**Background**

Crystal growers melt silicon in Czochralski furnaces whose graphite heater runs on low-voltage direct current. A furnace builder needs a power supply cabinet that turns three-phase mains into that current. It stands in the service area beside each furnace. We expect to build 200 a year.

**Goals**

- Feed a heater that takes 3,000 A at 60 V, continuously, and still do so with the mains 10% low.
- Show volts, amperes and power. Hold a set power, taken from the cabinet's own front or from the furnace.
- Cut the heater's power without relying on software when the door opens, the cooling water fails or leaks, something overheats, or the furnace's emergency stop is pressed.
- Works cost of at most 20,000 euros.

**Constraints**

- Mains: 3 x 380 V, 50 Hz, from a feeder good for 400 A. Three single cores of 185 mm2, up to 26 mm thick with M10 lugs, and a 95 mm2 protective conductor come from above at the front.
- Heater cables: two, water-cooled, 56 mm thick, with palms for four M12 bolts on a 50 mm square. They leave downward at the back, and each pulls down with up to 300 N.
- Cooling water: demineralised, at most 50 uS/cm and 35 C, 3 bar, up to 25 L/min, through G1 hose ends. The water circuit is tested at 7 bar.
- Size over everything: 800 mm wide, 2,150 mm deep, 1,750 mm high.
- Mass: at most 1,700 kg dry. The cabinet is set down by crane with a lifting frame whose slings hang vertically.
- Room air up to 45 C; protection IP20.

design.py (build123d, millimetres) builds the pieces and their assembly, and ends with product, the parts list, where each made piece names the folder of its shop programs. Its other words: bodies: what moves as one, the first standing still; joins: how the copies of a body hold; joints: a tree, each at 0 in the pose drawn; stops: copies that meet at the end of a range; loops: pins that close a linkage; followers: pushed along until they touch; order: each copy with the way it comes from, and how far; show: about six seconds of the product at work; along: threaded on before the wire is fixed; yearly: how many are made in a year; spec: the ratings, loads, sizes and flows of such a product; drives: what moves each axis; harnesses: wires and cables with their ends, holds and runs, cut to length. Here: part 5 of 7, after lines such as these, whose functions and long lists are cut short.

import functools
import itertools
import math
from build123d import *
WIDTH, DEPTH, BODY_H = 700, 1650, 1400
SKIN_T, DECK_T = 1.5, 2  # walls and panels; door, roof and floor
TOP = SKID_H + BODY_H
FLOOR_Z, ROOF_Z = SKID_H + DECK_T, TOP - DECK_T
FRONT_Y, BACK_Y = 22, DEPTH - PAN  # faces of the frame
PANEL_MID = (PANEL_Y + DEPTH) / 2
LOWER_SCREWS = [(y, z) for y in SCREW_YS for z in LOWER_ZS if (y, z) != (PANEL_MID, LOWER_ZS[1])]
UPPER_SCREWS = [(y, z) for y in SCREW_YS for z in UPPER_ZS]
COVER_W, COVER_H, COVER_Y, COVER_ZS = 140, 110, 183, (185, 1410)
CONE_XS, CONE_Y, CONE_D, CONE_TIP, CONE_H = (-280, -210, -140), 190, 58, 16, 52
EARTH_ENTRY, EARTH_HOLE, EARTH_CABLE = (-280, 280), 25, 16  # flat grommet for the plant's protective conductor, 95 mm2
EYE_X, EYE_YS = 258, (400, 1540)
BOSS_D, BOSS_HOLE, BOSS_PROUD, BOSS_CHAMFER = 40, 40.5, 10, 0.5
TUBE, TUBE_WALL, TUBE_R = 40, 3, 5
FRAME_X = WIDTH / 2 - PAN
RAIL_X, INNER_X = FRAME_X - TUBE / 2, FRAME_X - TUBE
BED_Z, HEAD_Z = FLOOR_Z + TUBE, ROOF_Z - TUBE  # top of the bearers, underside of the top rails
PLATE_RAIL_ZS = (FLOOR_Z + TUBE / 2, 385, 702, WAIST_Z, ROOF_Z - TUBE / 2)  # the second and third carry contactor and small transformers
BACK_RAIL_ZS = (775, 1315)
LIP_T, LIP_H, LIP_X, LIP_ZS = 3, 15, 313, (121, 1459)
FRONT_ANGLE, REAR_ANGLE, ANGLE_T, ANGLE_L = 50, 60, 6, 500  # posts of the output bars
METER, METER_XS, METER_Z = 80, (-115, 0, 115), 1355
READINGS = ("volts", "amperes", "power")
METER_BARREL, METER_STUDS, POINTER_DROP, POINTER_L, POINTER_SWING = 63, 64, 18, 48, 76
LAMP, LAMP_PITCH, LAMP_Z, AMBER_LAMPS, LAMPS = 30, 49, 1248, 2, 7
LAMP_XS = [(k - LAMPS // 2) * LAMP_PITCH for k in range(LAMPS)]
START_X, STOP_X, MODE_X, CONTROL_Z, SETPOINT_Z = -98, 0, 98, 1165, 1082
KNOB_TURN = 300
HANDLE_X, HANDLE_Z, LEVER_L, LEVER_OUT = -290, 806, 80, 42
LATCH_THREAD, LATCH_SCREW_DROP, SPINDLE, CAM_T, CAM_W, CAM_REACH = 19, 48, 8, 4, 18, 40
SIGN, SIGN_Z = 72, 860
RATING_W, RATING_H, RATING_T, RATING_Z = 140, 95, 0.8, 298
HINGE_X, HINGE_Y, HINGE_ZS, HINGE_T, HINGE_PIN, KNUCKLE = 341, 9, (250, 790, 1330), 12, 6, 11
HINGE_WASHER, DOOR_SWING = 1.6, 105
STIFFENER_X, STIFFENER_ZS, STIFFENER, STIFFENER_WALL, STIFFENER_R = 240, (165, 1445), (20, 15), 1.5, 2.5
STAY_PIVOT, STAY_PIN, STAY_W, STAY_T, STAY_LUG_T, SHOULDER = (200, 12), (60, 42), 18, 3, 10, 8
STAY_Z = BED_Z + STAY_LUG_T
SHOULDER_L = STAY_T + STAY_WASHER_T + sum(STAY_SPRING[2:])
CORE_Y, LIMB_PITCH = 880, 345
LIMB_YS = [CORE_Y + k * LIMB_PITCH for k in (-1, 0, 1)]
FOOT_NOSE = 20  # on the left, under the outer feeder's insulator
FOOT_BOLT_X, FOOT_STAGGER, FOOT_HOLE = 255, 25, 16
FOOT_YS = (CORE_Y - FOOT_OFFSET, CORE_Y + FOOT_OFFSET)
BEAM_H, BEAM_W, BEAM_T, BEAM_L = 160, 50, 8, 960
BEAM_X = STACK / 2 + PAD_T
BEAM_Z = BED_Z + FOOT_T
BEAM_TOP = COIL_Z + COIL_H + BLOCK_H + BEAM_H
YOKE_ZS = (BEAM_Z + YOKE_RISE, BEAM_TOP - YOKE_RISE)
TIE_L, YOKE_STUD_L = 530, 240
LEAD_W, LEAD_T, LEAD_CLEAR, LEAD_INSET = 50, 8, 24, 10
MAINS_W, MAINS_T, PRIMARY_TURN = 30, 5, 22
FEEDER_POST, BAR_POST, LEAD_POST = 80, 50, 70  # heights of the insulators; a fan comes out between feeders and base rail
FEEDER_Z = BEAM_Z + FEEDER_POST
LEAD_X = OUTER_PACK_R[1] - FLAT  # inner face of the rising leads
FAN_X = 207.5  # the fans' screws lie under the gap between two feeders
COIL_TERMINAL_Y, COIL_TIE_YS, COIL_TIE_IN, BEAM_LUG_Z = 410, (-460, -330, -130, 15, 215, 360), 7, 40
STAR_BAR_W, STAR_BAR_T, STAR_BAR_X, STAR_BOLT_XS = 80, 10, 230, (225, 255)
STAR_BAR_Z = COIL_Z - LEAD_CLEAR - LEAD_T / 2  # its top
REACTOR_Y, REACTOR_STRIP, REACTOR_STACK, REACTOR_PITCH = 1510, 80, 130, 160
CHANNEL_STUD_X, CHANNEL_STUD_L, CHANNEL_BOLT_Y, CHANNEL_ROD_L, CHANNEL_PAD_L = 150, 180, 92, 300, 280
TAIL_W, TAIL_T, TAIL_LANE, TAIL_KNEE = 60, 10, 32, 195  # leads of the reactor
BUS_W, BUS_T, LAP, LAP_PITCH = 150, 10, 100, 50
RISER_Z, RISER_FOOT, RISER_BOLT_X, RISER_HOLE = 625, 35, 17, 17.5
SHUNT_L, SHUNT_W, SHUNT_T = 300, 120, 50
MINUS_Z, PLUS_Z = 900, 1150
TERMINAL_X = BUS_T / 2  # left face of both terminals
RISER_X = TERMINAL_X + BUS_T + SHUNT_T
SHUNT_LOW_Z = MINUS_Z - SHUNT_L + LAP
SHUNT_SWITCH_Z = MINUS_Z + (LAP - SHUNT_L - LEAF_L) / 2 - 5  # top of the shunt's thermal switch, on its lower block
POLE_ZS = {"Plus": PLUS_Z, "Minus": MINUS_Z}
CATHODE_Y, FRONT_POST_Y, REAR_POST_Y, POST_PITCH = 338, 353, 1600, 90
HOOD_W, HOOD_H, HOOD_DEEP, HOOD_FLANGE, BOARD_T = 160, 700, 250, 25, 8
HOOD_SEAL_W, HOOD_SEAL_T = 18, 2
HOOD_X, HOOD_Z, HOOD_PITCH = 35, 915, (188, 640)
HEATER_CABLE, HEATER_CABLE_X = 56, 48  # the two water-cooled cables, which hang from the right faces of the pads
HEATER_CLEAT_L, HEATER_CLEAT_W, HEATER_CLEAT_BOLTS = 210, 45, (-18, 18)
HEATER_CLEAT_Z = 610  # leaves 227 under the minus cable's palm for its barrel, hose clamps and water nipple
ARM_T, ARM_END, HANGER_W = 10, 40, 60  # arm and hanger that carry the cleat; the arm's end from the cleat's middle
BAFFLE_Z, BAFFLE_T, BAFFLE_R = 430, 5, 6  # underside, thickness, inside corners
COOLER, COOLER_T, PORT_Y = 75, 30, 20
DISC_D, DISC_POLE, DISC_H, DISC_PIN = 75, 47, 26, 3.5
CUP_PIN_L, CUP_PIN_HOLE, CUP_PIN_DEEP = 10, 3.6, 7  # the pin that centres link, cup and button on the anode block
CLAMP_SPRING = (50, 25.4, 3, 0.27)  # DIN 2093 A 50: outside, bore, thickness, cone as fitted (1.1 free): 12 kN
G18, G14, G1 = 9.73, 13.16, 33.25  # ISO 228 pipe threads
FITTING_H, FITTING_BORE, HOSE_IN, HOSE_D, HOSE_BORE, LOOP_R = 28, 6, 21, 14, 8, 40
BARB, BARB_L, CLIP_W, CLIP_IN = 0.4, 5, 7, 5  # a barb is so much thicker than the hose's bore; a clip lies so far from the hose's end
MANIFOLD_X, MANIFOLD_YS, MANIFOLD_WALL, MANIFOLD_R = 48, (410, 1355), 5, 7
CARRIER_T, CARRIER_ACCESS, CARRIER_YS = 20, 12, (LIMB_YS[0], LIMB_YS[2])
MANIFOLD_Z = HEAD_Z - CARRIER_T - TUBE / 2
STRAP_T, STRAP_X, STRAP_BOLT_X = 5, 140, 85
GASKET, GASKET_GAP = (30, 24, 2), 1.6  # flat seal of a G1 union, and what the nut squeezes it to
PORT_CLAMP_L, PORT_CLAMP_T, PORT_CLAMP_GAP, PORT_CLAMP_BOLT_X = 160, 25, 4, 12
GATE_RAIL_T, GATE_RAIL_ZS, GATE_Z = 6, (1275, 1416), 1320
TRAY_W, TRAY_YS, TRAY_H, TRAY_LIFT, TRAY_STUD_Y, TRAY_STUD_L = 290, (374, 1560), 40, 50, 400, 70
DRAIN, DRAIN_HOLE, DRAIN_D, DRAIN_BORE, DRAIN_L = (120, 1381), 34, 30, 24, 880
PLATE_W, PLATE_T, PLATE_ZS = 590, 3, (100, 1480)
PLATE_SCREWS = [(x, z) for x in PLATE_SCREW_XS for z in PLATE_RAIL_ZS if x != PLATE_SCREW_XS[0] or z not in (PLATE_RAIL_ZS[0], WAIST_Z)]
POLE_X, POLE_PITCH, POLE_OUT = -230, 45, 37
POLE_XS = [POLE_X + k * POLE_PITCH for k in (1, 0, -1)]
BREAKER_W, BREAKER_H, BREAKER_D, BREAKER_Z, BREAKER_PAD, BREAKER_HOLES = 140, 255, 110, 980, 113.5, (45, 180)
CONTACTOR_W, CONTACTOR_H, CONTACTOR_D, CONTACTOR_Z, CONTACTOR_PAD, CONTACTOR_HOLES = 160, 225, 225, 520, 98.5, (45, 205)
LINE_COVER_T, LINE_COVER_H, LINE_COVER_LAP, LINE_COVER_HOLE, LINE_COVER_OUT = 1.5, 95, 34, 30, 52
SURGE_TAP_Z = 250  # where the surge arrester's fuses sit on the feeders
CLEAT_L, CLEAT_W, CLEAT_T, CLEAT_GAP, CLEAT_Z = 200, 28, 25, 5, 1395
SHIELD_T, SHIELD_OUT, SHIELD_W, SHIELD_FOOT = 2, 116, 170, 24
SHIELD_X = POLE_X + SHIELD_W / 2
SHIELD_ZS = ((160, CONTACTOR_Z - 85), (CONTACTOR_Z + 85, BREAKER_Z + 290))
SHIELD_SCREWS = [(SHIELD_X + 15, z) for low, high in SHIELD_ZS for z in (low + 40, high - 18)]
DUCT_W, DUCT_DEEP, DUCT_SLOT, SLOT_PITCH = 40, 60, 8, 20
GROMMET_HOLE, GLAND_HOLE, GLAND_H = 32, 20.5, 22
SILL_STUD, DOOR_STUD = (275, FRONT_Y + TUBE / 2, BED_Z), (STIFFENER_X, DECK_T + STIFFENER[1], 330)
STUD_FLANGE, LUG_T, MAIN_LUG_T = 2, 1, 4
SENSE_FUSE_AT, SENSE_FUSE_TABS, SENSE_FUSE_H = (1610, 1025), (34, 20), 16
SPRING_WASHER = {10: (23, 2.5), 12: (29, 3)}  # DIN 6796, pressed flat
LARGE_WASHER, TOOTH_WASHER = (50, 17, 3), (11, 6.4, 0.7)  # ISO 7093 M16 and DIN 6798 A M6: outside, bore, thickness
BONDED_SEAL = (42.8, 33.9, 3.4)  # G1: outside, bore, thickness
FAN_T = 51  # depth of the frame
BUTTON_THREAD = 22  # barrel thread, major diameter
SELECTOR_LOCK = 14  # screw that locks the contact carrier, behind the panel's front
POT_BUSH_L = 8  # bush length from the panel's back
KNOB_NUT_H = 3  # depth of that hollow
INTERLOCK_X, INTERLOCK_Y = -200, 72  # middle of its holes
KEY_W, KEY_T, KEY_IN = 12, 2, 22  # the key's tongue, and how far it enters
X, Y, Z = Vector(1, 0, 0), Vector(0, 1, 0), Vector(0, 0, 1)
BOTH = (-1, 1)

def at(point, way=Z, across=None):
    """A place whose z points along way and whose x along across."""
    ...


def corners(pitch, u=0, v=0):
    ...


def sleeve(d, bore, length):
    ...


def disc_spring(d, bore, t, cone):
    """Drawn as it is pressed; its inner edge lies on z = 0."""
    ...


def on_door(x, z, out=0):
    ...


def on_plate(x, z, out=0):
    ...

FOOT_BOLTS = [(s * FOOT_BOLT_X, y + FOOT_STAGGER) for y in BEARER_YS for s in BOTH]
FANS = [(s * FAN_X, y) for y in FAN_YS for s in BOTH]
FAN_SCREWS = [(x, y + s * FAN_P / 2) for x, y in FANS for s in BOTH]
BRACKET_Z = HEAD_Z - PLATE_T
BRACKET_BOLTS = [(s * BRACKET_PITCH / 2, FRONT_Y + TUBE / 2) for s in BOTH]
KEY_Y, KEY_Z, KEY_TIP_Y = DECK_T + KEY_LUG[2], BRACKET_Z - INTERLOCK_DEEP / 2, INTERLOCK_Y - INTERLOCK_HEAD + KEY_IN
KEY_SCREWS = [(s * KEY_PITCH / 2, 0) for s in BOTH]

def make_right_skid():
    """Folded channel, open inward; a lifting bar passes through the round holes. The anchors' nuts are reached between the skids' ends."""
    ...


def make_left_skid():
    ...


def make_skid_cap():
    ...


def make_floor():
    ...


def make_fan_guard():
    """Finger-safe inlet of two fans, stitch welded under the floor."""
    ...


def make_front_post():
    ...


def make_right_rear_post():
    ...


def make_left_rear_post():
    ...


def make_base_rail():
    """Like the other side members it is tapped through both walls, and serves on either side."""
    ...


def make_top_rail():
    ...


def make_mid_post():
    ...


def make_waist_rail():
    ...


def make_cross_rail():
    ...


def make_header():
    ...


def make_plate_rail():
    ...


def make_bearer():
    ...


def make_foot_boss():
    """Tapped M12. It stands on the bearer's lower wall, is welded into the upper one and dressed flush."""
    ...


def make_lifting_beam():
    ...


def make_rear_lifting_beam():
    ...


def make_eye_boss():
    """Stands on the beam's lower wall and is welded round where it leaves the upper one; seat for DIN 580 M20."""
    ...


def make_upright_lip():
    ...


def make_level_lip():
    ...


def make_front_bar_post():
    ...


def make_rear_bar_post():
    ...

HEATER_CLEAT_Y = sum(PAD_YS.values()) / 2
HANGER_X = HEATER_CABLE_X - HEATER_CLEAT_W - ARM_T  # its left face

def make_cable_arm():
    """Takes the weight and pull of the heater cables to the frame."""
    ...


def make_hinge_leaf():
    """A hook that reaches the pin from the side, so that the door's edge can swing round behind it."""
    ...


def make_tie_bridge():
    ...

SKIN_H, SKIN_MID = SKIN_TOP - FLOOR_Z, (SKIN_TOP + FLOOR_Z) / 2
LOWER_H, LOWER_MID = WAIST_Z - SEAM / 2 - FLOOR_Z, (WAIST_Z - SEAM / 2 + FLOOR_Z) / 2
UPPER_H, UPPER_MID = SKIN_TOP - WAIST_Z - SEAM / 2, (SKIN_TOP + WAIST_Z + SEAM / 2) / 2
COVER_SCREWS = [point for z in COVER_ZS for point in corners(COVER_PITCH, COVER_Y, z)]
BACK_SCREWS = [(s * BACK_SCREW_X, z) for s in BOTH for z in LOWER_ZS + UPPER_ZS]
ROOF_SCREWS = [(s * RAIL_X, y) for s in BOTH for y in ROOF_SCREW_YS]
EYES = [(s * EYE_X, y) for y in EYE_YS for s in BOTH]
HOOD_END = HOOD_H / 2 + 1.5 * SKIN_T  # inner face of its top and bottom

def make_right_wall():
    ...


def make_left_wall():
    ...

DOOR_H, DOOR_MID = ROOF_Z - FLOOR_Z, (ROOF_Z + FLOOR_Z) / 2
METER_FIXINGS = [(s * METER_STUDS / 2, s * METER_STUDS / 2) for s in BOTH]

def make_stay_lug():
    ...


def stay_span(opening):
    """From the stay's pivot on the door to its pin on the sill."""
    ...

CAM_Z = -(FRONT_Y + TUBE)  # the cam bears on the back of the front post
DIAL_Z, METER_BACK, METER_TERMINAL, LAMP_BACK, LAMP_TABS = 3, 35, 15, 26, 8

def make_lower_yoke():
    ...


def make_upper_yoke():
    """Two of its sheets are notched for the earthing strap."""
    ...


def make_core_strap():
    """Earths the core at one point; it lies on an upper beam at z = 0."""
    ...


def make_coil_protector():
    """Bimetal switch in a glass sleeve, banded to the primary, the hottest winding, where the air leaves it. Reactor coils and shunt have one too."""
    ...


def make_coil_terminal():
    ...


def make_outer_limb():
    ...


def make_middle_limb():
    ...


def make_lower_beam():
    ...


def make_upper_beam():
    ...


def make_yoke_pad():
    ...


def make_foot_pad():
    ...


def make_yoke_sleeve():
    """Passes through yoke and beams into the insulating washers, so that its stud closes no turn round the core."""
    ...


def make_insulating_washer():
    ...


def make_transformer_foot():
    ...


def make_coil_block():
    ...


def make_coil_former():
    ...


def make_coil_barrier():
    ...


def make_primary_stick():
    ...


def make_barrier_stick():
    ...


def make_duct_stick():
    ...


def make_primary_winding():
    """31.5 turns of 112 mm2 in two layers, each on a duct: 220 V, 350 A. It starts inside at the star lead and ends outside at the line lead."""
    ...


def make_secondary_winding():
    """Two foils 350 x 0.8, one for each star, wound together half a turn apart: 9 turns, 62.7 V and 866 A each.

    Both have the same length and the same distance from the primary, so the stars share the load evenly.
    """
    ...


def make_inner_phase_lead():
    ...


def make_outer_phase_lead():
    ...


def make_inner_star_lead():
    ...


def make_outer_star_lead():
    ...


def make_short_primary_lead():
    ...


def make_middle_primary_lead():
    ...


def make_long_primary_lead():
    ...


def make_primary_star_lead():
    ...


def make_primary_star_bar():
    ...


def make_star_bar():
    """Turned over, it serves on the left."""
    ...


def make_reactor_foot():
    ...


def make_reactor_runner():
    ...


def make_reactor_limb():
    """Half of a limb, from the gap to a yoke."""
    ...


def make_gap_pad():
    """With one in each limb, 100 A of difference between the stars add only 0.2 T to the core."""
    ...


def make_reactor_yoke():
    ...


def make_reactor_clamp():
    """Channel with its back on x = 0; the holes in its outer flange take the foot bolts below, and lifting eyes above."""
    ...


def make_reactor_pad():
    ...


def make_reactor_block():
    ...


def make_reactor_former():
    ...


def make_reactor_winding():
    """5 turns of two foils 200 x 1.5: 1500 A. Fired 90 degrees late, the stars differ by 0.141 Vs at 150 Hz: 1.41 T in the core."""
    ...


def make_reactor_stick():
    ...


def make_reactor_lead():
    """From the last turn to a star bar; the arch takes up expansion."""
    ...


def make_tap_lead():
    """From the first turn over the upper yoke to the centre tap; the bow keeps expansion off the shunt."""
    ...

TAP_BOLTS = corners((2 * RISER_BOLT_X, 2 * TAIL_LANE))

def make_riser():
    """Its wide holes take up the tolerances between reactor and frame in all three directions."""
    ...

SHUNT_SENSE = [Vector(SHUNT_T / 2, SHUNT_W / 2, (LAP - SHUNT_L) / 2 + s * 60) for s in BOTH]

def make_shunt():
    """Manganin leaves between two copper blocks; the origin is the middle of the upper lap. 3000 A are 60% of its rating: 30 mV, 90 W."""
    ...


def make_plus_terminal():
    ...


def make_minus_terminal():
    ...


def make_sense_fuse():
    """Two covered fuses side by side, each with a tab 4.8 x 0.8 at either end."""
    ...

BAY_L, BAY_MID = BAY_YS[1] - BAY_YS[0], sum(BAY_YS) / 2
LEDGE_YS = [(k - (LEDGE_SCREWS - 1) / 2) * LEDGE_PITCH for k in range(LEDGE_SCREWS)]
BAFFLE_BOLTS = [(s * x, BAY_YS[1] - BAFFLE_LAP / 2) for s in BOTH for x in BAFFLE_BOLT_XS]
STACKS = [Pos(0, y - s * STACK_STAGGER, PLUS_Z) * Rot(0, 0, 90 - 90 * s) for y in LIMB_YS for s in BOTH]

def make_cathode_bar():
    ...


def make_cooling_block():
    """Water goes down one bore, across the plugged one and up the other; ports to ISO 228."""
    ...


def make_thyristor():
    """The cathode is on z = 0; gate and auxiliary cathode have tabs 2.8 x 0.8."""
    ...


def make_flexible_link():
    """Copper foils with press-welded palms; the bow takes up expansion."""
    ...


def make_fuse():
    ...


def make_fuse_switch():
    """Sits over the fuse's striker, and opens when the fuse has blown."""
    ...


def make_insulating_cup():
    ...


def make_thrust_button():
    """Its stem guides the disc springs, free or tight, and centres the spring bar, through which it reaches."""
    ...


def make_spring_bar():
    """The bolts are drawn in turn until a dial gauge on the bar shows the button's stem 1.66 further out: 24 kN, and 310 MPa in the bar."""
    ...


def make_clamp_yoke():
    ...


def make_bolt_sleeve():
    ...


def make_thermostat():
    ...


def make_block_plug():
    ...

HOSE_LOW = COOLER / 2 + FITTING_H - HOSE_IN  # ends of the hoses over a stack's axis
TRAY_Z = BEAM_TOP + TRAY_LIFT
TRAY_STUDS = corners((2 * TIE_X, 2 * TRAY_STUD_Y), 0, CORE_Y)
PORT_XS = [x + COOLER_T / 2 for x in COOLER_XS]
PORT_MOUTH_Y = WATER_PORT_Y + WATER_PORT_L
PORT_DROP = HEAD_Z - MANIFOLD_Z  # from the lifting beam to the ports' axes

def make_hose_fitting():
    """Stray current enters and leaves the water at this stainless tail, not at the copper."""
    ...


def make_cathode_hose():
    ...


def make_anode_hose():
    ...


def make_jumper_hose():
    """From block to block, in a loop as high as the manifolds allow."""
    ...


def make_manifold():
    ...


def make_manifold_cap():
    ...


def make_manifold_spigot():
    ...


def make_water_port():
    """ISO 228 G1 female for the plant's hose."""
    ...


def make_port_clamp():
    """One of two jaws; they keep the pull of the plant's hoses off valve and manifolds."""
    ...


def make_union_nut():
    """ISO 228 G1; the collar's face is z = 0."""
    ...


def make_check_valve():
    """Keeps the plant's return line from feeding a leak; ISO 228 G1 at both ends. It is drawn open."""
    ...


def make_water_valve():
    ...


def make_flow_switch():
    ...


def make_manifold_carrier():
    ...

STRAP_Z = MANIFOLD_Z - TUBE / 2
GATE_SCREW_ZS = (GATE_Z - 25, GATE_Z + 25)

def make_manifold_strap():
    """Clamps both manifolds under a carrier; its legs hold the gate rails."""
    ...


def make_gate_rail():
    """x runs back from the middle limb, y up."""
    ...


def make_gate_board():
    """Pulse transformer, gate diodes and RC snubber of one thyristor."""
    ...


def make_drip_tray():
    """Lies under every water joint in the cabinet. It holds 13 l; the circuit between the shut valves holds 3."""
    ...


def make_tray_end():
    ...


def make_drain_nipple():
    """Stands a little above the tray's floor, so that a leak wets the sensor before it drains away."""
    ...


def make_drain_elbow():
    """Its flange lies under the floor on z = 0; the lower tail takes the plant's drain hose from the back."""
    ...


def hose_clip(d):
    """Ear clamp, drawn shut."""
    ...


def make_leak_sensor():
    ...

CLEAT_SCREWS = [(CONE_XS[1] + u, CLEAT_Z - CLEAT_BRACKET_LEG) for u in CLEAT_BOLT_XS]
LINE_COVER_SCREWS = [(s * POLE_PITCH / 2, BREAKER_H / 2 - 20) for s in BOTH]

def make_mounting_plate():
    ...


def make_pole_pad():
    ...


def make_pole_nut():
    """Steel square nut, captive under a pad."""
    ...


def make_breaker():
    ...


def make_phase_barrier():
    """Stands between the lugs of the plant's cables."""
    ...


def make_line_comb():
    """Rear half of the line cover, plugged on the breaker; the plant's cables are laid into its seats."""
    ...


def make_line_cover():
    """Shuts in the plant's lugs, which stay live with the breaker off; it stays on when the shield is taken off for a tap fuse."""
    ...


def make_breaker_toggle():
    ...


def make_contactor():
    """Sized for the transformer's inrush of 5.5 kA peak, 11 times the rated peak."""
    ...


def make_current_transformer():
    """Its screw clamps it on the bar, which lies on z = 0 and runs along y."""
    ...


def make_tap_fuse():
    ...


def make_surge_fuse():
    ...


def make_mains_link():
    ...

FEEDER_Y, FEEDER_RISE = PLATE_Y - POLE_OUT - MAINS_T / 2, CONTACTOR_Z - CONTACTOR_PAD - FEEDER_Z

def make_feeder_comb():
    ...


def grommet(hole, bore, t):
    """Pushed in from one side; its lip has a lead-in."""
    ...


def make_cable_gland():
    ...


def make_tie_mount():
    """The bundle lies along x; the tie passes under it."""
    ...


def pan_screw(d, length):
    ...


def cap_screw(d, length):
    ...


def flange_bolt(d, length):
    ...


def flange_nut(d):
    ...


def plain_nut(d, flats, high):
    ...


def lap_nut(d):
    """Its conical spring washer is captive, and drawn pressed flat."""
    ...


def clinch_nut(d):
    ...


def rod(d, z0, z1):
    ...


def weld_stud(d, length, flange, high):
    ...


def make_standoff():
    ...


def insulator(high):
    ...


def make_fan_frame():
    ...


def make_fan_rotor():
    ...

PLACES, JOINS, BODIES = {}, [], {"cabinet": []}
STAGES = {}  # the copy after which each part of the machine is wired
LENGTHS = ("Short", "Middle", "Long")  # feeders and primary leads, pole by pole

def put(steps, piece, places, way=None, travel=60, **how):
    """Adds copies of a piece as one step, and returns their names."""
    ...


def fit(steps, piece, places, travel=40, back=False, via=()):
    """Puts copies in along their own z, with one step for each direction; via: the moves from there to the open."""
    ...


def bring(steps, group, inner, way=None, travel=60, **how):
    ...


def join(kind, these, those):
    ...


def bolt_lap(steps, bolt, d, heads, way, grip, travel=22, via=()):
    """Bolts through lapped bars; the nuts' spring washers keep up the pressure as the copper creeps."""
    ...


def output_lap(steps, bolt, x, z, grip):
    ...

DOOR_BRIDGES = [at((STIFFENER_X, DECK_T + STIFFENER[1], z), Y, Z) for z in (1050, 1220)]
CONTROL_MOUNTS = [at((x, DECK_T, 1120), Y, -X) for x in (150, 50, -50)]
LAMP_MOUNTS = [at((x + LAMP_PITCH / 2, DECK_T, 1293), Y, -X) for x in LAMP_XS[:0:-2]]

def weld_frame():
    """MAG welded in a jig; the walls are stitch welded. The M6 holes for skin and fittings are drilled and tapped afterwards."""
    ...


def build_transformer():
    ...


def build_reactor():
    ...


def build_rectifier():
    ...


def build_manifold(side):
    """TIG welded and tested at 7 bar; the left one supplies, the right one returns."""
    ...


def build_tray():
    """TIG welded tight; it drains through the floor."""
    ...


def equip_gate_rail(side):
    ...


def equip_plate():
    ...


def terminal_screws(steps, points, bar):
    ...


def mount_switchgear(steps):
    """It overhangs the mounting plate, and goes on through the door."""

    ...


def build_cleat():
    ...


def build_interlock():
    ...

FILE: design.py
def equip_door():
    steps = []

    def unit(pieces, way, travel=60):
        """The fixed and moving parts of a bought unit go in together."""
        names = [put([], piece, [place])[0] for piece, place in pieces.items()]
        steps.append({"put": names, "from": list(way), "travel": travel})
        return names

    door = put(steps, "Door", [at((0, 0, DOOR_MID), Y, -X)])
    welded = put(steps, "Door stiffener", [Pos(s * STIFFENER_X, DECK_T + STIFFENER[1] / 2, STIFFENER_ZS[0]) for s in BOTH], Y)
    welded += put(steps, "Hinge lug", [Pos(HINGE_X, HINGE_Y, z + HINGE_WASHER) for z in HINGE_ZS], Y)
    welded += put(steps, "Stay lug", [Pos(*STAY_PIVOT, BED_Z)], Y)
    welded += fit(steps, "Key lug", [at((INTERLOCK_X, DECK_T, KEY_Z), Y)])
    join("weld", welded, door)
    join("weld", fit(steps, "Earth stud", [at(DOOR_STUD, Y)]) + fit(steps, "Tie bridge", DOOR_BRIDGES), welded[1:2])
    join("glue", fit(steps, "Tie mount", CONTROL_MOUNTS + LAMP_MOUNTS), door)
    join("glue", fit(steps, "Door seal", [at((0, DECK_T, sum(LIP_ZS) / 2), Y)]), door)
    join("glue", fit(steps, "Rating plate", [on_door(0, RATING_Z)]) + fit(steps, "Warning sign", [on_door(HANDLE_X, SIGN_Z)]), door)
    for reads, x in zip(READINGS, METER_XS):
        seat = on_door(x, METER_Z)
        case, dial, window, pointer = unit({"Meter case": seat, "Meter dial": seat, "Meter window": seat, "Meter pointer": seat * Pos(0, -POINTER_DROP)}, -Y)
        BODIES[f"{reads} pointer"] = [pointer]
        join("glue", [dial, window], [case])
        fit(steps, "Nut M3", [at((x + u, DECK_T, METER_Z + v), Y) for u, v in METER_FIXINGS])
        fit(steps, "Nut M4", [at((x + s * METER_TERMINAL, METER_BACK + LUG_T, METER_Z), Y) for s in BOTH])
    for k, x in enumerate(LAMP_XS):
        colour, seat = "Amber" if k < AMBER_LAMPS else "Red", on_door(x, LAMP_Z)
        unit({"Lamp body": seat, f"{colour} lens": seat}, -Y)
        fit(steps, "Lamp nut", [at((x, DECK_T, LAMP_Z), Y)])
    for job, x in (("Start", START_X), ("Stop", STOP_X)):
        seat = on_door(x, CONTROL_Z)
        BODIES[f"{job.lower()} button"] = unit({"Button barrel": seat, f"{job} button": seat}, -Y)[1:]
        put(steps, "Button nut", [seat], Y)
        put(steps, "Button contacts", [seat], Y)
    seat = on_door(MODE_X, CONTROL_Z)
    BODIES["mode knob"] = unit({"Selector head": seat, "Selector knob": seat}, -Y)[1:]
    put(steps, "Selector nut", [seat], Y)
    put(steps, "Selector contacts", [seat], Y)
    fit(steps, "Selector screw", [seat * at((BUTTON_THREAD / 2, 0, -SELECTOR_LOCK), X)], 10)
    seat = on_door(0, SETPOINT_Z, -DECK_T)
    shaft = unit({"Potentiometer": seat, "Potentiometer shaft": seat}, Y)[1:]
    fit(steps, "Potentiometer nut", [seat])
    seat = on_door(0, SETPOINT_Z, POT_BUSH_L - DECK_T - KNOB_NUT_H + 0.5) * Rot(0, 0, KNOB_TURN / 2)
    BODIES["set-point knob"] = shaft + unit({"Knob": seat, "Knob screw": seat}, -Y)
    seat = on_door(HANDLE_X, HANDLE_Z)
    BODIES["handle"] = unit({"Latch housing": seat, "Latch handle": seat}, -Y, 90)[1:]
    fit(steps, "Latch nut", [at((HANDLE_X, DECK_T, HANDLE_Z), Y)], 80)
    fit(steps, "Screw M4x6", [at((HANDLE_X, DECK_T, HANDLE_Z - LATCH_SCREW_DROP), Y)])
    fit(steps, "Interlock key", [at((INTERLOCK_X, KEY_Y, KEY_Z), Y)])
    fit(steps, "Screw M4x8", [at((INTERLOCK_X + u, KEY_Y + KEY_T, KEY_Z), Y) for u, _ in KEY_SCREWS], 60)
    fit(steps, "Flange nut M6", [at(DOOR_STUD, Y) * Pos(0, 0, STUD_FLANGE + LUG_T)])
    moving = [name for names in BODIES.values() for name in names]
    BODIES["door"] = [name for step in steps for name in step["put"] if name not in moving]
    return steps


def earthed_screws(steps, piece, seats):
    fit(steps, "Tooth washer", seats)
    fit(steps, piece, [seat * Pos(0, 0, TOOTH_WASHER[2]) for seat in seats])

def assemble():
    steps = weld_frame()
    for number, (x, y) in enumerate(FANS, 1):
        seat = at((x, y, FLOOR_Z + FAN_T), -Z, X * (x / FAN_X))
        BODIES[f"fan {number}"] = put([], "Fan rotor", [seat])
        steps.append({"put": put([], "Fan frame", [seat]) + BODIES[f"fan {number}"], "from": list(Z), "travel": 80})
    fit(steps, "Screw M4x60", [Pos(x, y, FLOOR_Z + FAN_T) for x, y in FAN_SCREWS], 70)

    # Power bay
    bring(steps, "transformer", build_transformer(), path=[[0, 0, 40], [FOOT_NOSE / 2, 90, 0], [0, 0, BODY_H]])
    bring(steps, "reactor", build_reactor(), path=[[0, 0, 40], [0, 300, 0]])
    for s in BOTH:
        row = [(x, y) for x, y in FOOT_BOLTS if s * x > 0]
        fit(steps, "Bolt M12x40", [Pos(x, y, BEAM_Z) for x, y in row], 70, via=[X * s * 150])
        put(steps, "Star bar", [at((s * STAR_BAR_X, LIMB_YS[0], STAR_BAR_Z - STAR_BAR_T / 2), Z * s, X * s)], X * s, 150)
        for ys, t in ((LIMB_YS, LEAD_T), ([REACTOR_Y], TAIL_T)):
            bolt_lap(steps, "Bolt M10x35", 10, [(s * x, y, STAR_BAR_Z + t) for x in STAR_BOLT_XS for y in ys], Z, t + STAR_BAR_T)
    put(steps, "Riser", [Pos(0, REACTOR_Y, RISER_Z)], path=[[0, 0, 20], [400, 0, 0]])
    bolt_lap(steps, "Bolt M12x40", 12, [(x, REACTOR_Y + y, RISER_Z + BUS_T) for x, y in TAP_BOLTS], Z, BUS_T + TAIL_T, via=[Y * 250])
    aside = []
    shunt = put(aside, "Shunt", [Pos(TERMINAL_X + BUS_T, REACTOR_Y, MINUS_Z)])
    seat = at((TERMINAL_X + BUS_T + SHUNT_T / 2, REACTOR_Y - SHUNT_W / 2, SHUNT_SWITCH_Z), Z, -Y)
    join("glue", put(aside, "Shunt protector", [seat], -Y), shunt)
    bring(steps, "shunt", aside, path=[[0, 0, 355], [400, 0, 0]])
    output_lap(steps, "Bolt M12x80", RISER_X + BUS_T, SHUNT_LOW_Z, SHUNT_T + BUS_T)
    fit(steps, "Tray spacer", [Pos(x, y, BEAM_TOP) for x, y in TRAY_STUDS])
    bring(steps, "drip tray", build_tray(), path=[[0, 0, 260], [0, 12, 0], [600, 0, 0]])
    clips = [fit(steps, "Drain clip", [at((*DRAIN, z), way)], 140, via=[X * 300])[0] for z, way in ((TRAY_Z - 2 * CLIP_IN, -Z), (TRAY_Z - DRAIN_L, Z))]
    drain = put(steps, "Drain hose", [at((*DRAIN, TRAY_Z - CLIP_IN), -Z)], in_place="threaded")
    join("press", drain, ["Drain nipple-1", "Drain elbow-1"])
    join("crimp", clips, drain)
    for s in BOTH:
        fit(steps, "Flange nut M8", [at((x, y, BEAM_TOP - BEAM_T), -Z) for x, y in TRAY_STUDS if s * x > 0], 70, via=[X * s * 300])
    for piece, out in (("Coil terminal", 0), ("Screw M4x8", 3)):
        fit(steps, piece, [at((BEAM_X + BEAM_T + out, CORE_Y - COIL_TERMINAL_Y, YOKE_ZS[1]), X)])
    for way, foot, y, levels in ((-Y, -BUS_T / 2 - BAR_POST, FRONT_POST_Y, [PLUS_Z]), (Y, TERMINAL_X - BAR_POST, REAR_POST_Y, [PLUS_Z, MINUS_Z])):
        posts, out = [Vector(foot, y, z + s * POST_PITCH / 2) for z in levels for s in BOTH], [way * 450]
        fit(steps, "Bar insulator", [at(point, X) for point in posts], 5, via=out)
        fit(steps, "Bolt M10x20", [at(point - X * ANGLE_T, -X) for point in posts], 100, via=out)
        if way == Y:
            for pole, z in POLE_ZS.items():
                put(steps, f"{pole} terminal", [Pos(TERMINAL_X, REACTOR_Y, z)], Y, 220)
        else:
            bring(steps, "rectifier", build_rectifier(), path=[[0, 0, 115], [0, 40, 0], [600, 0, 0]])
        fit(steps, "Bolt M10x25", [at(point + X * (BAR_POST + BUS_T), X) for point in posts], via=out)
    fit(steps, "Bolt M12x20", [at((s * (LEAD_X + LEAD_T), y, PLUS_Z), X * s) for y in LIMB_YS for s in BOTH])
    output_lap(steps, "Bolt M12x40", TERMINAL_X + BUS_T, PLUS_Z, 2 * BUS_T)
    output_lap(steps, "Bolt M12x80", RISER_X, MINUS_Z, SHUNT_T + BUS_T)
    fit(steps, "Screw M5x8", [PLACES["Shunt"][0] * at(point + Y * LUG_T, Y) for point in SHUNT_SENSE], 20)
    fit(steps, "Screw M5x8", [at((TERMINAL_X + BUS_T + LUG_T, REAR_POST_Y, z), X) for z in (PLUS_Z, MINUS_Z)])
    for piece, out in (("Sense fuse", 0), ("Screw M4x8", 3)):
        fit(steps, piece, [at((TERMINAL_X - BAR_POST + out, *SENSE_FUSE_AT), X)])

    # Water and gate boards
    put(steps, "Manifold carrier", [Pos(0, y, HEAD_Z - CARRIER_T / 2) for y in CARRIER_YS], X, WIDTH)
    fit(steps, "Carrier screw", [at((s * RAIL_X, y, HEAD_Z - TUBE_WALL), -Z) for y in CARRIER_YS for s in BOTH])
    for s, job in zip(BOTH, ("supply", "return")):
        bring(steps, f"{job} manifold", build_manifold(s), Y, 1300)
    put(steps, "Manifold strap", [Pos(0, y, STRAP_Z) for y in CARRIER_YS], X, 500)
    for s in BOTH:
        fit(steps, "Bolt M6x50", [at((s * STRAP_BOLT_X, y, STRAP_Z - STRAP_T), -Z) for y in CARRIER_YS], 60, via=[Y * 60, X * s * 300])
    put(steps, "Port clamp", [at((0, EYE_YS[1] - PORT_CLAMP_T / 2, MANIFOLD_Z), Y, X * s) for s in BOTH], Y, 170)
    fit(steps, "Bolt M6x90", [at((s * PORT_CLAMP_BOLT_X, EYE_YS[1], MANIFOLD_Z - PORT_DROP), -Z) for s in BOTH], 95, via=[X * 400])
    for k, stack in enumerate(STACKS):
        near, far = (4 * len(STACKS) + len(STACKS) * side + k + 1 for side in (k % 2, 1 - k % 2))
        for piece, x, y, ends in (
            ("Cathode hose", PORT_XS[0], PORT_Y, (4 * k + 2, far)),
            ("Anode hose", PORT_XS[1], PORT_Y, (4 * k + 4, near)),
            ("Jumper hose", PORT_XS[0], -PORT_Y, (4 * k + 1, 4 * k + 3)),
        ):
            line = put(steps, piece, [stack * Pos(x, y, HOSE_LOW)], in_place="threaded")
            join("press", line, [f"Hose fitting-{end}" for end in ends])
            seats = [PLACES["Hose fitting"][end - 1] * Pos(0, 0, FITTING_H - HOSE_IN + CLIP_IN) for end in ends]
            join("crimp", put(steps, "Hose clip", seats, in_place="opened"), line)
    for s, hand in zip(BOTH, ("left", "right")):
        bring(steps, f"{hand} gate rail", equip_gate_rail(s), path=[[s * 5, 0, 0], [0, 20, 0], [s * 250, 0, 0]])
        STAGES["stacks"] = fit(steps, "Screw M5x12", [at((s * (STRAP_X + GATE_RAIL_T), y, z), X * s) for y in CARRIER_YS for z in GATE_SCREW_ZS])[-1]

    # Switchgear bay
    bring(steps, "mounting plate", equip_plate(), path=[[0, -15, 0], [0, 0, BODY_H]])
    for level in PLATE_RAIL_ZS:
        fit(steps, "Bolt M6x12", [on_plate(x, z) for x, z in PLATE_SCREWS if z == level], 220, via=[Z * (80 if level < HEAD_Z else -80), Y * -150])
    mount_switchgear(steps)
    for pole, (size, x) in enumerate(zip(LENGTHS, POLE_XS)):
        put(steps, f"{size} feeder", [Pos(x, FEEDER_Y, FEEDER_Z)], -Y, LIMB_YS[pole] + 20)
        terminal_screws(steps, [(x, CONTACTOR_Z - CONTACTOR_PAD)], MAINS_T)
        fit(steps, "Bolt M8x16", [Pos(x, y - FOOT_STAGGER, FEEDER_Z + MAINS_T) for y in FOOT_YS[:pole]], 25)
        bolt_lap(steps, "Bolt M10x25", 10, [(x, LIMB_YS[pole], FEEDER_Z + 2 * MAINS_T)], Z, 2 * MAINS_T)
    fit(steps, "Surge fuse", [on_plate(x, SURGE_TAP_Z, POLE_OUT + MAINS_T) for x in POLE_XS])
    STAGES["feeders"] = fit(steps, "Screw M5x8", [on_plate(x, SURGE_TAP_Z, POLE_OUT + MAINS_T + LUG_T) for x in POLE_XS], 70)[-1]
    fit(steps, "Line cover", [on_plate(POLE_X, BREAKER_Z)], 120, via=[X * 30, Y * -220])
    fit(steps, "Screw M3x6", [on_plate(POLE_X + u, BREAKER_Z + v, BREAKER_D + LINE_COVER_T) for u, v in LINE_COVER_SCREWS])
    bring(steps, "cable cleat", build_cleat(), path=[[0, -20, 0], [30, 0, 0], [0, -330, 0]])
    fit(steps, "Bolt M6x12", [on_plate(x, z, PLATE_T) for x, z in CLEAT_SCREWS])
    for piece, span in zip(("Lower shield", "Upper shield"), SHIELD_ZS):
        fit(steps, piece, [on_plate(SHIELD_X, sum(span) / 2)], 120, via=[X * 30, Y * -220])
    fit(steps, "Screw M5x12", [on_plate(x, z, SHIELD_T) for x, z in SHIELD_SCREWS])
    for stud in PLACES["Main earth stud"]:
        fit(steps, "Flange nut M10", [stud * Pos(0, 0, STUD_FLANGE + MAIN_LUG_T)], via=[X * -math.copysign(60, stud.position.X), Y * -350])
    STAGES["cabinet"] = fit(steps, "Flange nut M6", [Pos(SILL_STUD) * Pos(0, 0, STUD_FLANGE + LUG_T)])[-1]
    for duct in ("Duct", "Trunk"):
        fit(steps, f"{duct} lid", [place * Pos(0, 0, DUCT_DEEP) for place in PLACES[duct]])

    # Air baffle
    put(steps, "Side baffle", [Pos(0, 0, BAFFLE_Z + BAFFLE_T) * Rot(0, 180, 0)], -X, 250)
    put(steps, "Side baffle", [Pos(0, 0, BAFFLE_Z)], X, 250)
    for s in BOTH:
        fit(steps, "Bolt M6x12", [Pos(s * RAIL_X, BAY_MID + y, BAFFLE_Z + BAFFLE_T) for y in LEDGE_YS], via=[X * s * 100])
    put(steps, "Rear baffle", [Pos(0, 0, BAFFLE_Z + BAFFLE_T)], Y, 120)
    fit(steps, "Bolt M6x20", [Pos(x, y, BAFFLE_Z + 2 * BAFFLE_T) for x, y in BAFFLE_BOLTS])
    fit(steps, "Flange nut M6", [at((x, y, BAFFLE_Z), -Z) for x, y in BAFFLE_BOLTS], 20)

    # Door
    bring(steps, "door", equip_door(), path=[[0, 0, HINGE_T], [0, -150, 0]])
    BODIES["handle"] += put(steps, "Latch cam", [on_door(HANDLE_X, HANDLE_Z)], path=[[0, 50, 0], [250, 0, 0], [0, 0, 800]])
    BODIES["handle"] += fit(steps, "Cam screw", [at((HANDLE_X, CAM_T - CAM_Z, HANDLE_Z), Y)], 20)
    upward = [Vector(60, 65), Z * BODY_H]
    BODIES["stay"] = fit(steps, "Door stay", [at((*STAY_PIVOT, STAY_Z), Z, stay_span(0).normalized())], 15, via=upward)
    BODIES["door"] += fit(steps, "Stay washer", [Pos(*point, STAY_Z + STAY_T) for point in (STAY_PIVOT, STAY_PIN)], 20, via=upward)[:1]
    springs = [at((*point, STAY_Z + SHOULDER_L), -Z) for point in (STAY_PIVOT, STAY_PIN)]
    BODIES["door"] += put(steps, "Stay spring", springs, path=[list(move) for move in (Z * 20, *upward)])[:1]
    BODIES["door"] += fit(steps, "Stay screw", [Pos(*point, STAY_Z) for point in (STAY_PIVOT, STAY_PIN)], 20, via=upward)[:1]
    bring(steps, "interlock", build_interlock(), path=[[0, 45, 0], [0, 0, 150]])
    STAGES["door"] = fit(steps, "Bolt M6x12", [at((INTERLOCK_X + u, y, BRACKET_Z), -Z) for u, y in BRACKET_BOLTS], 20, via=[Y * 100, Z * 150])[-1]

    # Skin
    for s, hand in zip(BOTH, ("Left", "Right")):
        for piece, z in (("Lower panel", LOWER_MID), (f"{hand} vent panel", UPPER_MID)):
            put(steps, piece, [at((s * WIDTH / 2, PANEL_MID, z), X * -s, Y * -s)], X * s)
        earthed_screws(steps, "Panel screw", [at((s * (FRAME_X + SKIN_T), y, z), X * s) for y, z in LOWER_SCREWS + UPPER_SCREWS])
    fit(steps, "Entry cover", [at((-WIDTH / 2, COVER_Y, z), -X) for z in COVER_ZS])
    fit(steps, "Screw M4x6", [at((-WIDTH / 2 - DECK_T, y, z), -X) for y, z in COVER_SCREWS])
    aside, hood_screws = [], corners(HOOD_PITCH, HOOD_X, HOOD_Z)
    back = put(aside, "Back panel", [at((0, DEPTH, SKIN_MID), -Y)])
    join("press", fit(aside, "Hood nut", [at((x, DEPTH - SKIN_T, z), -Y) for x, z in hood_screws]), back)
    bring(steps, "back", aside, Y, HOOD_DEEP + 20)
    earthed_screws(steps, "Panel screw", [at((x, BACK_Y + SKIN_T, z), Y) for x, z in BACK_SCREWS])
    join("snap", fit(steps, "Port grommet", [at((s * MANIFOLD_X, DEPTH, MANIFOLD_Z), Y) for s in BOTH], 60), back)
    put(steps, "Terminal board", [at((HOOD_X, DEPTH + BOARD_T, HOOD_Z), -Y)], Y, HOOD_DEEP)
    put(steps, "Cleat hanger", [Pos(HANGER_X, HEATER_CLEAT_Y, HEATER_CLEAT_Z)], X)
    fit(steps, "Bolt M8x20", [at((HANGER_X + ARM_T, HEATER_CLEAT_Y + y, BACK_RAIL_ZS[0]), X) for y in HEATER_CLEAT_BOLTS])
    for turn in (90, -90):
        put(steps, "Heater cleat", [Pos(HEATER_CABLE_X, HEATER_CLEAT_Y, HEATER_CLEAT_Z - CLEAT_T / 2) * Rot(0, 0, turn)], X)
    fit(steps, "Bolt M8x120", [at((HEATER_CABLE_X + HEATER_CLEAT_W, HEATER_CLEAT_Y + y, HEATER_CLEAT_Z), X) for y in HEATER_CLEAT_BOLTS], 130)
    fit(steps, "Flange nut M8", [at((HANGER_X, HEATER_CLEAT_Y + y, HEATER_CLEAT_Z), -X) for y in HEATER_CLEAT_BOLTS])
    aside = []
    hood = put(aside, "Terminal hood", [at((HOOD_X, DEPTH + BOARD_T + HOOD_DEEP, HOOD_Z), -Y)])
    join("weld", fit(aside, "Hood side", [at((HOOD_X + s * (HOOD_W / 2 - SKIN_T), DEPTH + BOARD_T + HOOD_DEEP, HOOD_Z), X * s, -Y) for s in BOTH]), hood)
    join("glue", put(aside, "Hood curtain", [Pos(HOOD_X, DEPTH + BOARD_T, HOOD_Z - HOOD_END)], -Y, HOOD_DEEP), hood)
    join("glue", fit(aside, "Hood seal", [at((HOOD_X, DEPTH + HOOD_SEAL_T, HOOD_Z + HOOD_END + HOOD_FLANGE - HOOD_SEAL_W / 2), -Y)]), hood)
    bring(steps, "hood", aside, Y, HOOD_DEEP)
    earthed_screws(steps, "Screw M6x16", [at((x, DEPTH + BOARD_T + SKIN_T, z), Y) for x, z in hood_screws])
    for piece, out in (("Bonded seal", 0), ("Check valve", BONDED_SEAL[2])):
        fit(steps, piece, [at((MANIFOLD_X, PORT_MOUTH_Y + out, MANIFOLD_Z), Y)])
    roof = fit(steps, "Roof", [Pos(0, 0, ROOF_Z)])
    earthed_screws(steps, "Panel screw", [Pos(x, y, TOP) for x, y in ROOF_SCREWS])
    join("snap", fit(steps, "Cable cone", [Pos(x, CONE_Y, TOP) for x in CONE_XS]) + fit(steps, "Earth grommet", [Pos(*EARTH_ENTRY, TOP)]), roof)
    fit(steps, "Eye bolt", [Pos(x, y, TOP + BOSS_PROUD) for x, y in EYES])
    return steps


def copies(piece, shape):
    return [place * shape for place in PLACES[piece]]


ORDER = assemble()

if __name__ == "__main__":
    assembly = Compound(children=[
        *copies("Floor", make_floor()),  # Floor
        *copies("Left skid", make_left_skid()),  # Left skid
        *copies("Skid cap", make_skid_cap()),  # Skid cap
        *copies("Base rail", make_base_rail()),  # Base rail
        *copies("Right skid", make_right_skid()),  # Right skid
        *copies("Bearer", make_bearer()),  # Bearer
        *copies("Foot boss", make_foot_boss()),  # Foot boss
        *copies("Plate rail", make_plate_rail()),  # Plate rail
        *copies("Front post", make_front_post()),  # Front post
        *copies("Left rear post", make_left_rear_post()),  # Left rear post
        *copies("Mid post", make_mid_post()),  # Mid post
        *copies("Waist rail", make_waist_rail()),  # Waist rail
        *copies("Top rail", make_top_rail()),  # Top rail
        *copies("Right rear post", make_right_rear_post()),  # Right rear post
        *copies("Cross rail", make_cross_rail()),  # Cross rail
        *copies("Header", make_header()),  # Header
        *copies("Lifting beam", make_lifting_beam()),  # Lifting beam
        *copies("Rear lifting beam", make_rear_lifting_beam()),  # Rear lifting beam
        *copies("Eye boss", make_eye_boss()),  # Eye boss
        *copies("Front bar post", make_front_bar_post()),  # Front bar post
        *copies("Rear bar post", make_rear_bar_post()),  # Rear bar post
        *copies("Cable arm", make_cable_arm()),  # Cable arm
        *copies("Upright lip", make_upright_lip()),  # Upright lip
        *copies("Level lip", make_level_lip()),  # Level lip
        *copies("Stay lug", make_stay_lug()),  # Stay lug
        *copies("Hinge leaf", make_hinge_leaf()),  # Hinge leaf
        *copies("Left wall", make_left_wall()),  # Left wall
        *copies("Right wall", make_right_wall()),  # Right wall
        *copies("Earth stud", weld_stud(6, 16, 14, STUD_FLANGE)),  # Earth stud
        *copies("Main earth stud", weld_stud(10, 25, 28, STUD_FLANGE)),  # Main earth stud
        *copies("Tie bridge", make_tie_bridge()),  # Tie bridge
        *copies("Tie mount", make_tie_mount()),  # Tie mount
        *copies("Cable gland", make_cable_gland()),  # Cable gland
        *copies("Gland nut", plain_nut(20, 26, 5)),  # Gland nut
        *copies("Hinge pin", rod(HINGE_PIN, 0, 2 * HINGE_T)),  # Hinge pin
        *copies("Hinge washer", sleeve(12, 6.4, HINGE_WASHER)),  # Hinge washer
        *copies("Cover nut", clinch_nut(4)),  # Cover nut
        *copies("Fan nut", clinch_nut(4)),  # Fan nut
        *copies("Fan guard", make_fan_guard()),  # Fan guard
        *copies("Drain elbow", make_drain_elbow()),  # Drain elbow
        *copies("Drain nut", plain_nut(G1, 41, 8)),  # Drain nut
        *copies("Fan rotor", make_fan_rotor()),  # Fan rotor
        *copies("Fan frame", make_fan_frame()),  # Fan frame
        *copies("Screw M4x40", pan_screw(4, 40)),  # Screw M4x40
        *copies("Screw M4x60", pan_screw(4, 60)),  # Screw M4x60
        *copies("Transformer foot", make_transformer_foot()),  # Transformer foot
        *copies("Foot pad", make_foot_pad()),  # Foot pad
        *copies("Lower yoke", make_lower_yoke()),  # Lower yoke
        *copies("Upper yoke", make_upper_yoke()),  # Upper yoke
        *copies("Core strap", make_core_strap()),  # Core strap
        *copies("Coil protector", make_coil_protector()),  # Coil protector
        *copies("Shunt protector", make_coil_protector()),  # Shunt protector
        *copies("Bolt M8x20", flange_bolt(8, 20)),  # Bolt M8x20
        *copies("Middle limb", make_middle_limb()),  # Middle limb
        *copies("Outer limb", make_outer_limb()),  # Outer limb
        *copies("Yoke sleeve", make_yoke_sleeve()),  # Yoke sleeve
        *copies("Yoke pad", make_yoke_pad()),  # Yoke pad
        *copies("Lower beam", make_lower_beam()),  # Lower beam
        *copies("Yoke stud", rod(16, -YOKE_STUD_L, 0)),  # Yoke stud
        *copies("Insulating washer", make_insulating_washer()),  # Insulating washer
        *copies("Large washer", sleeve(*LARGE_WASHER)),  # Large washer
        *copies("Flange nut M16", flange_nut(16)),  # Flange nut M16
        *copies("Bolt M12x20", flange_bolt(12, 20)),  # Bolt M12x20
        *copies("Coil block", make_coil_block()),  # Coil block
        *copies("Coil former", make_coil_former()),  # Coil former
        *copies("Primary winding", make_primary_winding()),  # Primary winding
        *copies("Primary star lead", make_primary_star_lead()),  # Primary star lead
        *copies("Short primary lead", make_short_primary_lead()),  # Short primary lead
        *copies("Coil barrier", make_coil_barrier()),  # Coil barrier
        *copies("Primary stick", make_primary_stick()),  # Primary stick
        *copies("Barrier stick", make_barrier_stick()),  # Barrier stick
        *copies("Duct stick", make_duct_stick()),  # Duct stick
        *copies("Inner phase lead", make_inner_phase_lead()),  # Inner phase lead
        *copies("Secondary winding", make_secondary_winding()),  # Secondary winding
        *copies("Inner star lead", make_inner_star_lead()),  # Inner star lead
        *copies("Outer star lead", make_outer_star_lead()),  # Outer star lead
        *copies("Outer phase lead", make_outer_phase_lead()),  # Outer phase lead
        *copies("Middle primary lead", make_middle_primary_lead()),  # Middle primary lead
        *copies("Long primary lead", make_long_primary_lead()),  # Long primary lead
        *copies("Tie rod", rod(12, -TIE_L, 0)),  # Tie rod
        *copies("Upper beam", make_upper_beam()),  # Upper beam
        *copies("Insulator stud M10", rod(10, -25, 0)),  # Insulator stud M10
        *copies("Lead insulator", insulator(LEAD_POST)),  # Lead insulator
        *copies("Flange nut M12", flange_nut(12)),  # Flange nut M12
        *copies("Bolt M10x25", flange_bolt(10, 25)),  # Bolt M10x25
        *copies("Insulator stud M8", rod(8, -25, 0)),  # Insulator stud M8
        *copies("Feeder insulator", insulator(FEEDER_POST)),  # Feeder insulator
        *copies("Primary star bar", make_primary_star_bar()),  # Primary star bar
        *copies("Bolt M8x16", flange_bolt(8, 16)),  # Bolt M8x16
        *copies("Lap nut M10", lap_nut(10)),  # Lap nut M10
        *copies("Flange nut M10", flange_nut(10)),  # Flange nut M10
        *copies("Reactor foot", make_reactor_foot()),  # Reactor foot
        *copies("Reactor runner", make_reactor_runner()),  # Reactor runner
        *copies("Reactor yoke", make_reactor_yoke()),  # Reactor yoke
        *copies("Reactor limb", make_reactor_limb()),  # Reactor limb
        *copies("Gap pad", make_gap_pad()),  # Gap pad
        *copies("Reactor pad", make_reactor_pad()),  # Reactor pad
        *copies("Reactor clamp", make_reactor_clamp()),  # Reactor clamp
        *copies("Reactor block", make_reactor_block()),  # Reactor block
        *copies("Reactor former", make_reactor_former()),  # Reactor former
        *copies("Reactor stick", make_reactor_stick()),  # Reactor stick
        *copies("Reactor winding", make_reactor_winding()),  # Reactor winding
        *copies("Reactor lead", make_reactor_lead()),  # Reactor lead
        *copies("Tap lead", make_tap_lead()),  # Tap lead
        *copies("Reactor stud", rod(12, -CHANNEL_STUD_L, 0)),  # Reactor stud
        *copies("Reactor rod", rod(10, -CHANNEL_ROD_L, 0)),  # Reactor rod
        *copies("Bolt M10x35", flange_bolt(10, 35)),  # Bolt M10x35
        *copies("Riser", make_riser()),  # Riser
        *copies("Lap nut M12", lap_nut(12)),  # Lap nut M12
        *copies("Star bar", make_star_bar()),  # Star bar
        *copies("Tray spacer", sleeve(22, 14.5, TRAY_LIFT)),  # Tray spacer
        *copies("Drip tray", make_drip_tray()),  # Drip tray
        *copies("Tray end", make_tray_end()),  # Tray end
        *copies("Drain nipple", make_drain_nipple()),  # Drain nipple
        *copies("Drain hose", sleeve(DRAIN_D, DRAIN_BORE, DRAIN_L)),  # Drain hose
        *copies("Drain clip", hose_clip(DRAIN_D)),  # Drain clip
        *copies("Hose clip", hose_clip(HOSE_D)),  # Hose clip
        *copies("Tray stud", weld_stud(8, TRAY_STUD_L, 14, 1)),  # Tray stud
        *copies("Leak sensor", make_leak_sensor()),  # Leak sensor
        *copies("Flange nut M8", flange_nut(8)),  # Flange nut M8
        *copies("Bar insulator", insulator(BAR_POST)),  # Bar insulator
        *copies("Bolt M10x20", flange_bolt(10, 20)),  # Bolt M10x20
        *copies("Cathode bar", make_cathode_bar()),  # Cathode bar
        *copies("Cooling block", make_cooling_block()),  # Cooling block
        *copies("Block plug", make_block_plug()),  # Block plug
        *copies("Hose fitting", make_hose_fitting()),  # Hose fitting
        *copies("Centring pin", rod(DISC_PIN, 0, 5)),  # Centring pin
        *copies("Cup pin", rod(DISC_PIN, 0, CUP_PIN_L)),  # Cup pin
        *copies("Thyristor", make_thyristor()),  # Thyristor
        *copies("Thermostat", make_thermostat()),  # Thermostat
        *copies("Flexible link", make_flexible_link()),  # Flexible link
        *copies("Fuse", make_fuse()),  # Fuse
        *copies("Fuse switch", make_fuse_switch()),  # Fuse switch
        *copies("Insulating cup", make_insulating_cup()),  # Insulating cup

        *copies("Thrust button", make_thrust_button()),  # Thrust button
        *copies("Clamp spring", disc_spring(*CLAMP_SPRING)),  # Clamp spring
        *copies("Bolt sleeve", make_bolt_sleeve()),  # Bolt sleeve
        *copies("Spring bar", make_spring_bar()),  # Spring bar
        *copies("Clamp yoke", make_clamp_yoke()),  # Clamp yoke
        *copies("Clamp bolt", cap_screw(12, 180)),  # Clamp bolt
        *copies("Plus terminal", make_plus_terminal()),  # Plus terminal
        *copies("Minus terminal", make_minus_terminal()),  # Minus terminal
        *copies("Shunt", make_shunt()),  # Shunt
        *copies("Sense fuse", make_sense_fuse()),  # Sense fuse
        *copies("Coil terminal", make_coil_terminal()),  # Coil terminal
        *copies("Screw M5x8", pan_screw(5, 8)),  # Screw M5x8
        *copies("Bolt M12x40", flange_bolt(12, 40)),  # Bolt M12x40
        *copies("Bolt M12x80", flange_bolt(12, 80)),  # Bolt M12x80
        *copies("Manifold carrier", make_manifold_carrier()),  # Manifold carrier
        *copies("Carrier screw", cap_screw(6, 12)),  # Carrier screw
        *copies("Bolt M6x25", flange_bolt(6, 25)),  # Bolt M6x25
        *copies("Manifold", make_manifold()),  # Manifold
        *copies("Manifold cap", make_manifold_cap()),  # Manifold cap
        *copies("Manifold spigot", make_manifold_spigot()),  # Manifold spigot
        *copies("Bonded seal", sleeve(*BONDED_SEAL)),  # Bonded seal
        *copies("Water valve", make_water_valve()),  # Water valve
        *copies("Water port", make_water_port()),  # Water port
        *copies("Flow switch", make_flow_switch()),  # Flow switch
        *copies("Valve nut", make_union_nut()),  # Valve nut
        *copies("Flow switch nut", make_union_nut()),  # Flow switch nut
        *copies("Flat seal", sleeve(*GASKET)),  # Flat seal
        *copies("Check valve", make_check_valve()),  # Check valve
        *copies("Manifold strap", make_manifold_strap()),  # Manifold strap
        *copies("Bolt M6x50", flange_bolt(6, 50)),  # Bolt M6x50
        *copies("Port clamp", make_port_clamp()),  # Port clamp
        *copies("Bolt M6x90", flange_bolt(6, 90)),  # Bolt M6x90
        *copies("Cathode hose", make_cathode_hose()),  # Cathode hose
        *copies("Anode hose", make_anode_hose()),  # Anode hose
        *copies("Jumper hose", make_jumper_hose()),  # Jumper hose
        *copies("Gate rail", make_gate_rail()),  # Gate rail
        *copies("Standoff", make_standoff()),  # Standoff
        *copies("Gate board", make_gate_board()),  # Gate board
        *copies("Screw M3x6", pan_screw(3, 6)),  # Screw M3x6
        *copies("Screw M5x12", pan_screw(5, 12)),  # Screw M5x12
        *copies("Mounting plate", make_mounting_plate()),  # Mounting plate
        *copies("Grommet", grommet(GROMMET_HOLE, GROMMET_HOLE - 7, PLATE_T)),  # Grommet
        *copies("Feeder comb", make_feeder_comb()),  # Feeder comb
        *copies("Breaker", make_breaker()),  # Breaker
        *copies("Breaker pad", make_pole_pad()),  # Breaker pad
        *copies("Breaker nut", make_pole_nut()),  # Breaker nut
        *copies("Breaker toggle", make_breaker_toggle()),  # Breaker toggle
        *copies("Phase barrier", make_phase_barrier()),  # Phase barrier
        *copies("Line comb", make_line_comb()),  # Line comb
        *copies("Line cover", make_line_cover()),  # Line cover
        *copies("Contactor", make_contactor()),  # Contactor
        *copies("Contactor pad", make_pole_pad()),  # Contactor pad
        *copies("Contactor nut", make_pole_nut()),  # Contactor nut
        *copies("Mains link", make_mains_link()),  # Mains link
        *copies("Current transformer", make_current_transformer()),  # Current transformer
        *copies("Tap fuse", make_tap_fuse()),  # Tap fuse
        *copies("Surge fuse", make_surge_fuse()),  # Surge fuse
        *copies("Terminal washer", sleeve(SPRING_WASHER[10][0], 10.5, SPRING_WASHER[10][1])),  # Terminal washer
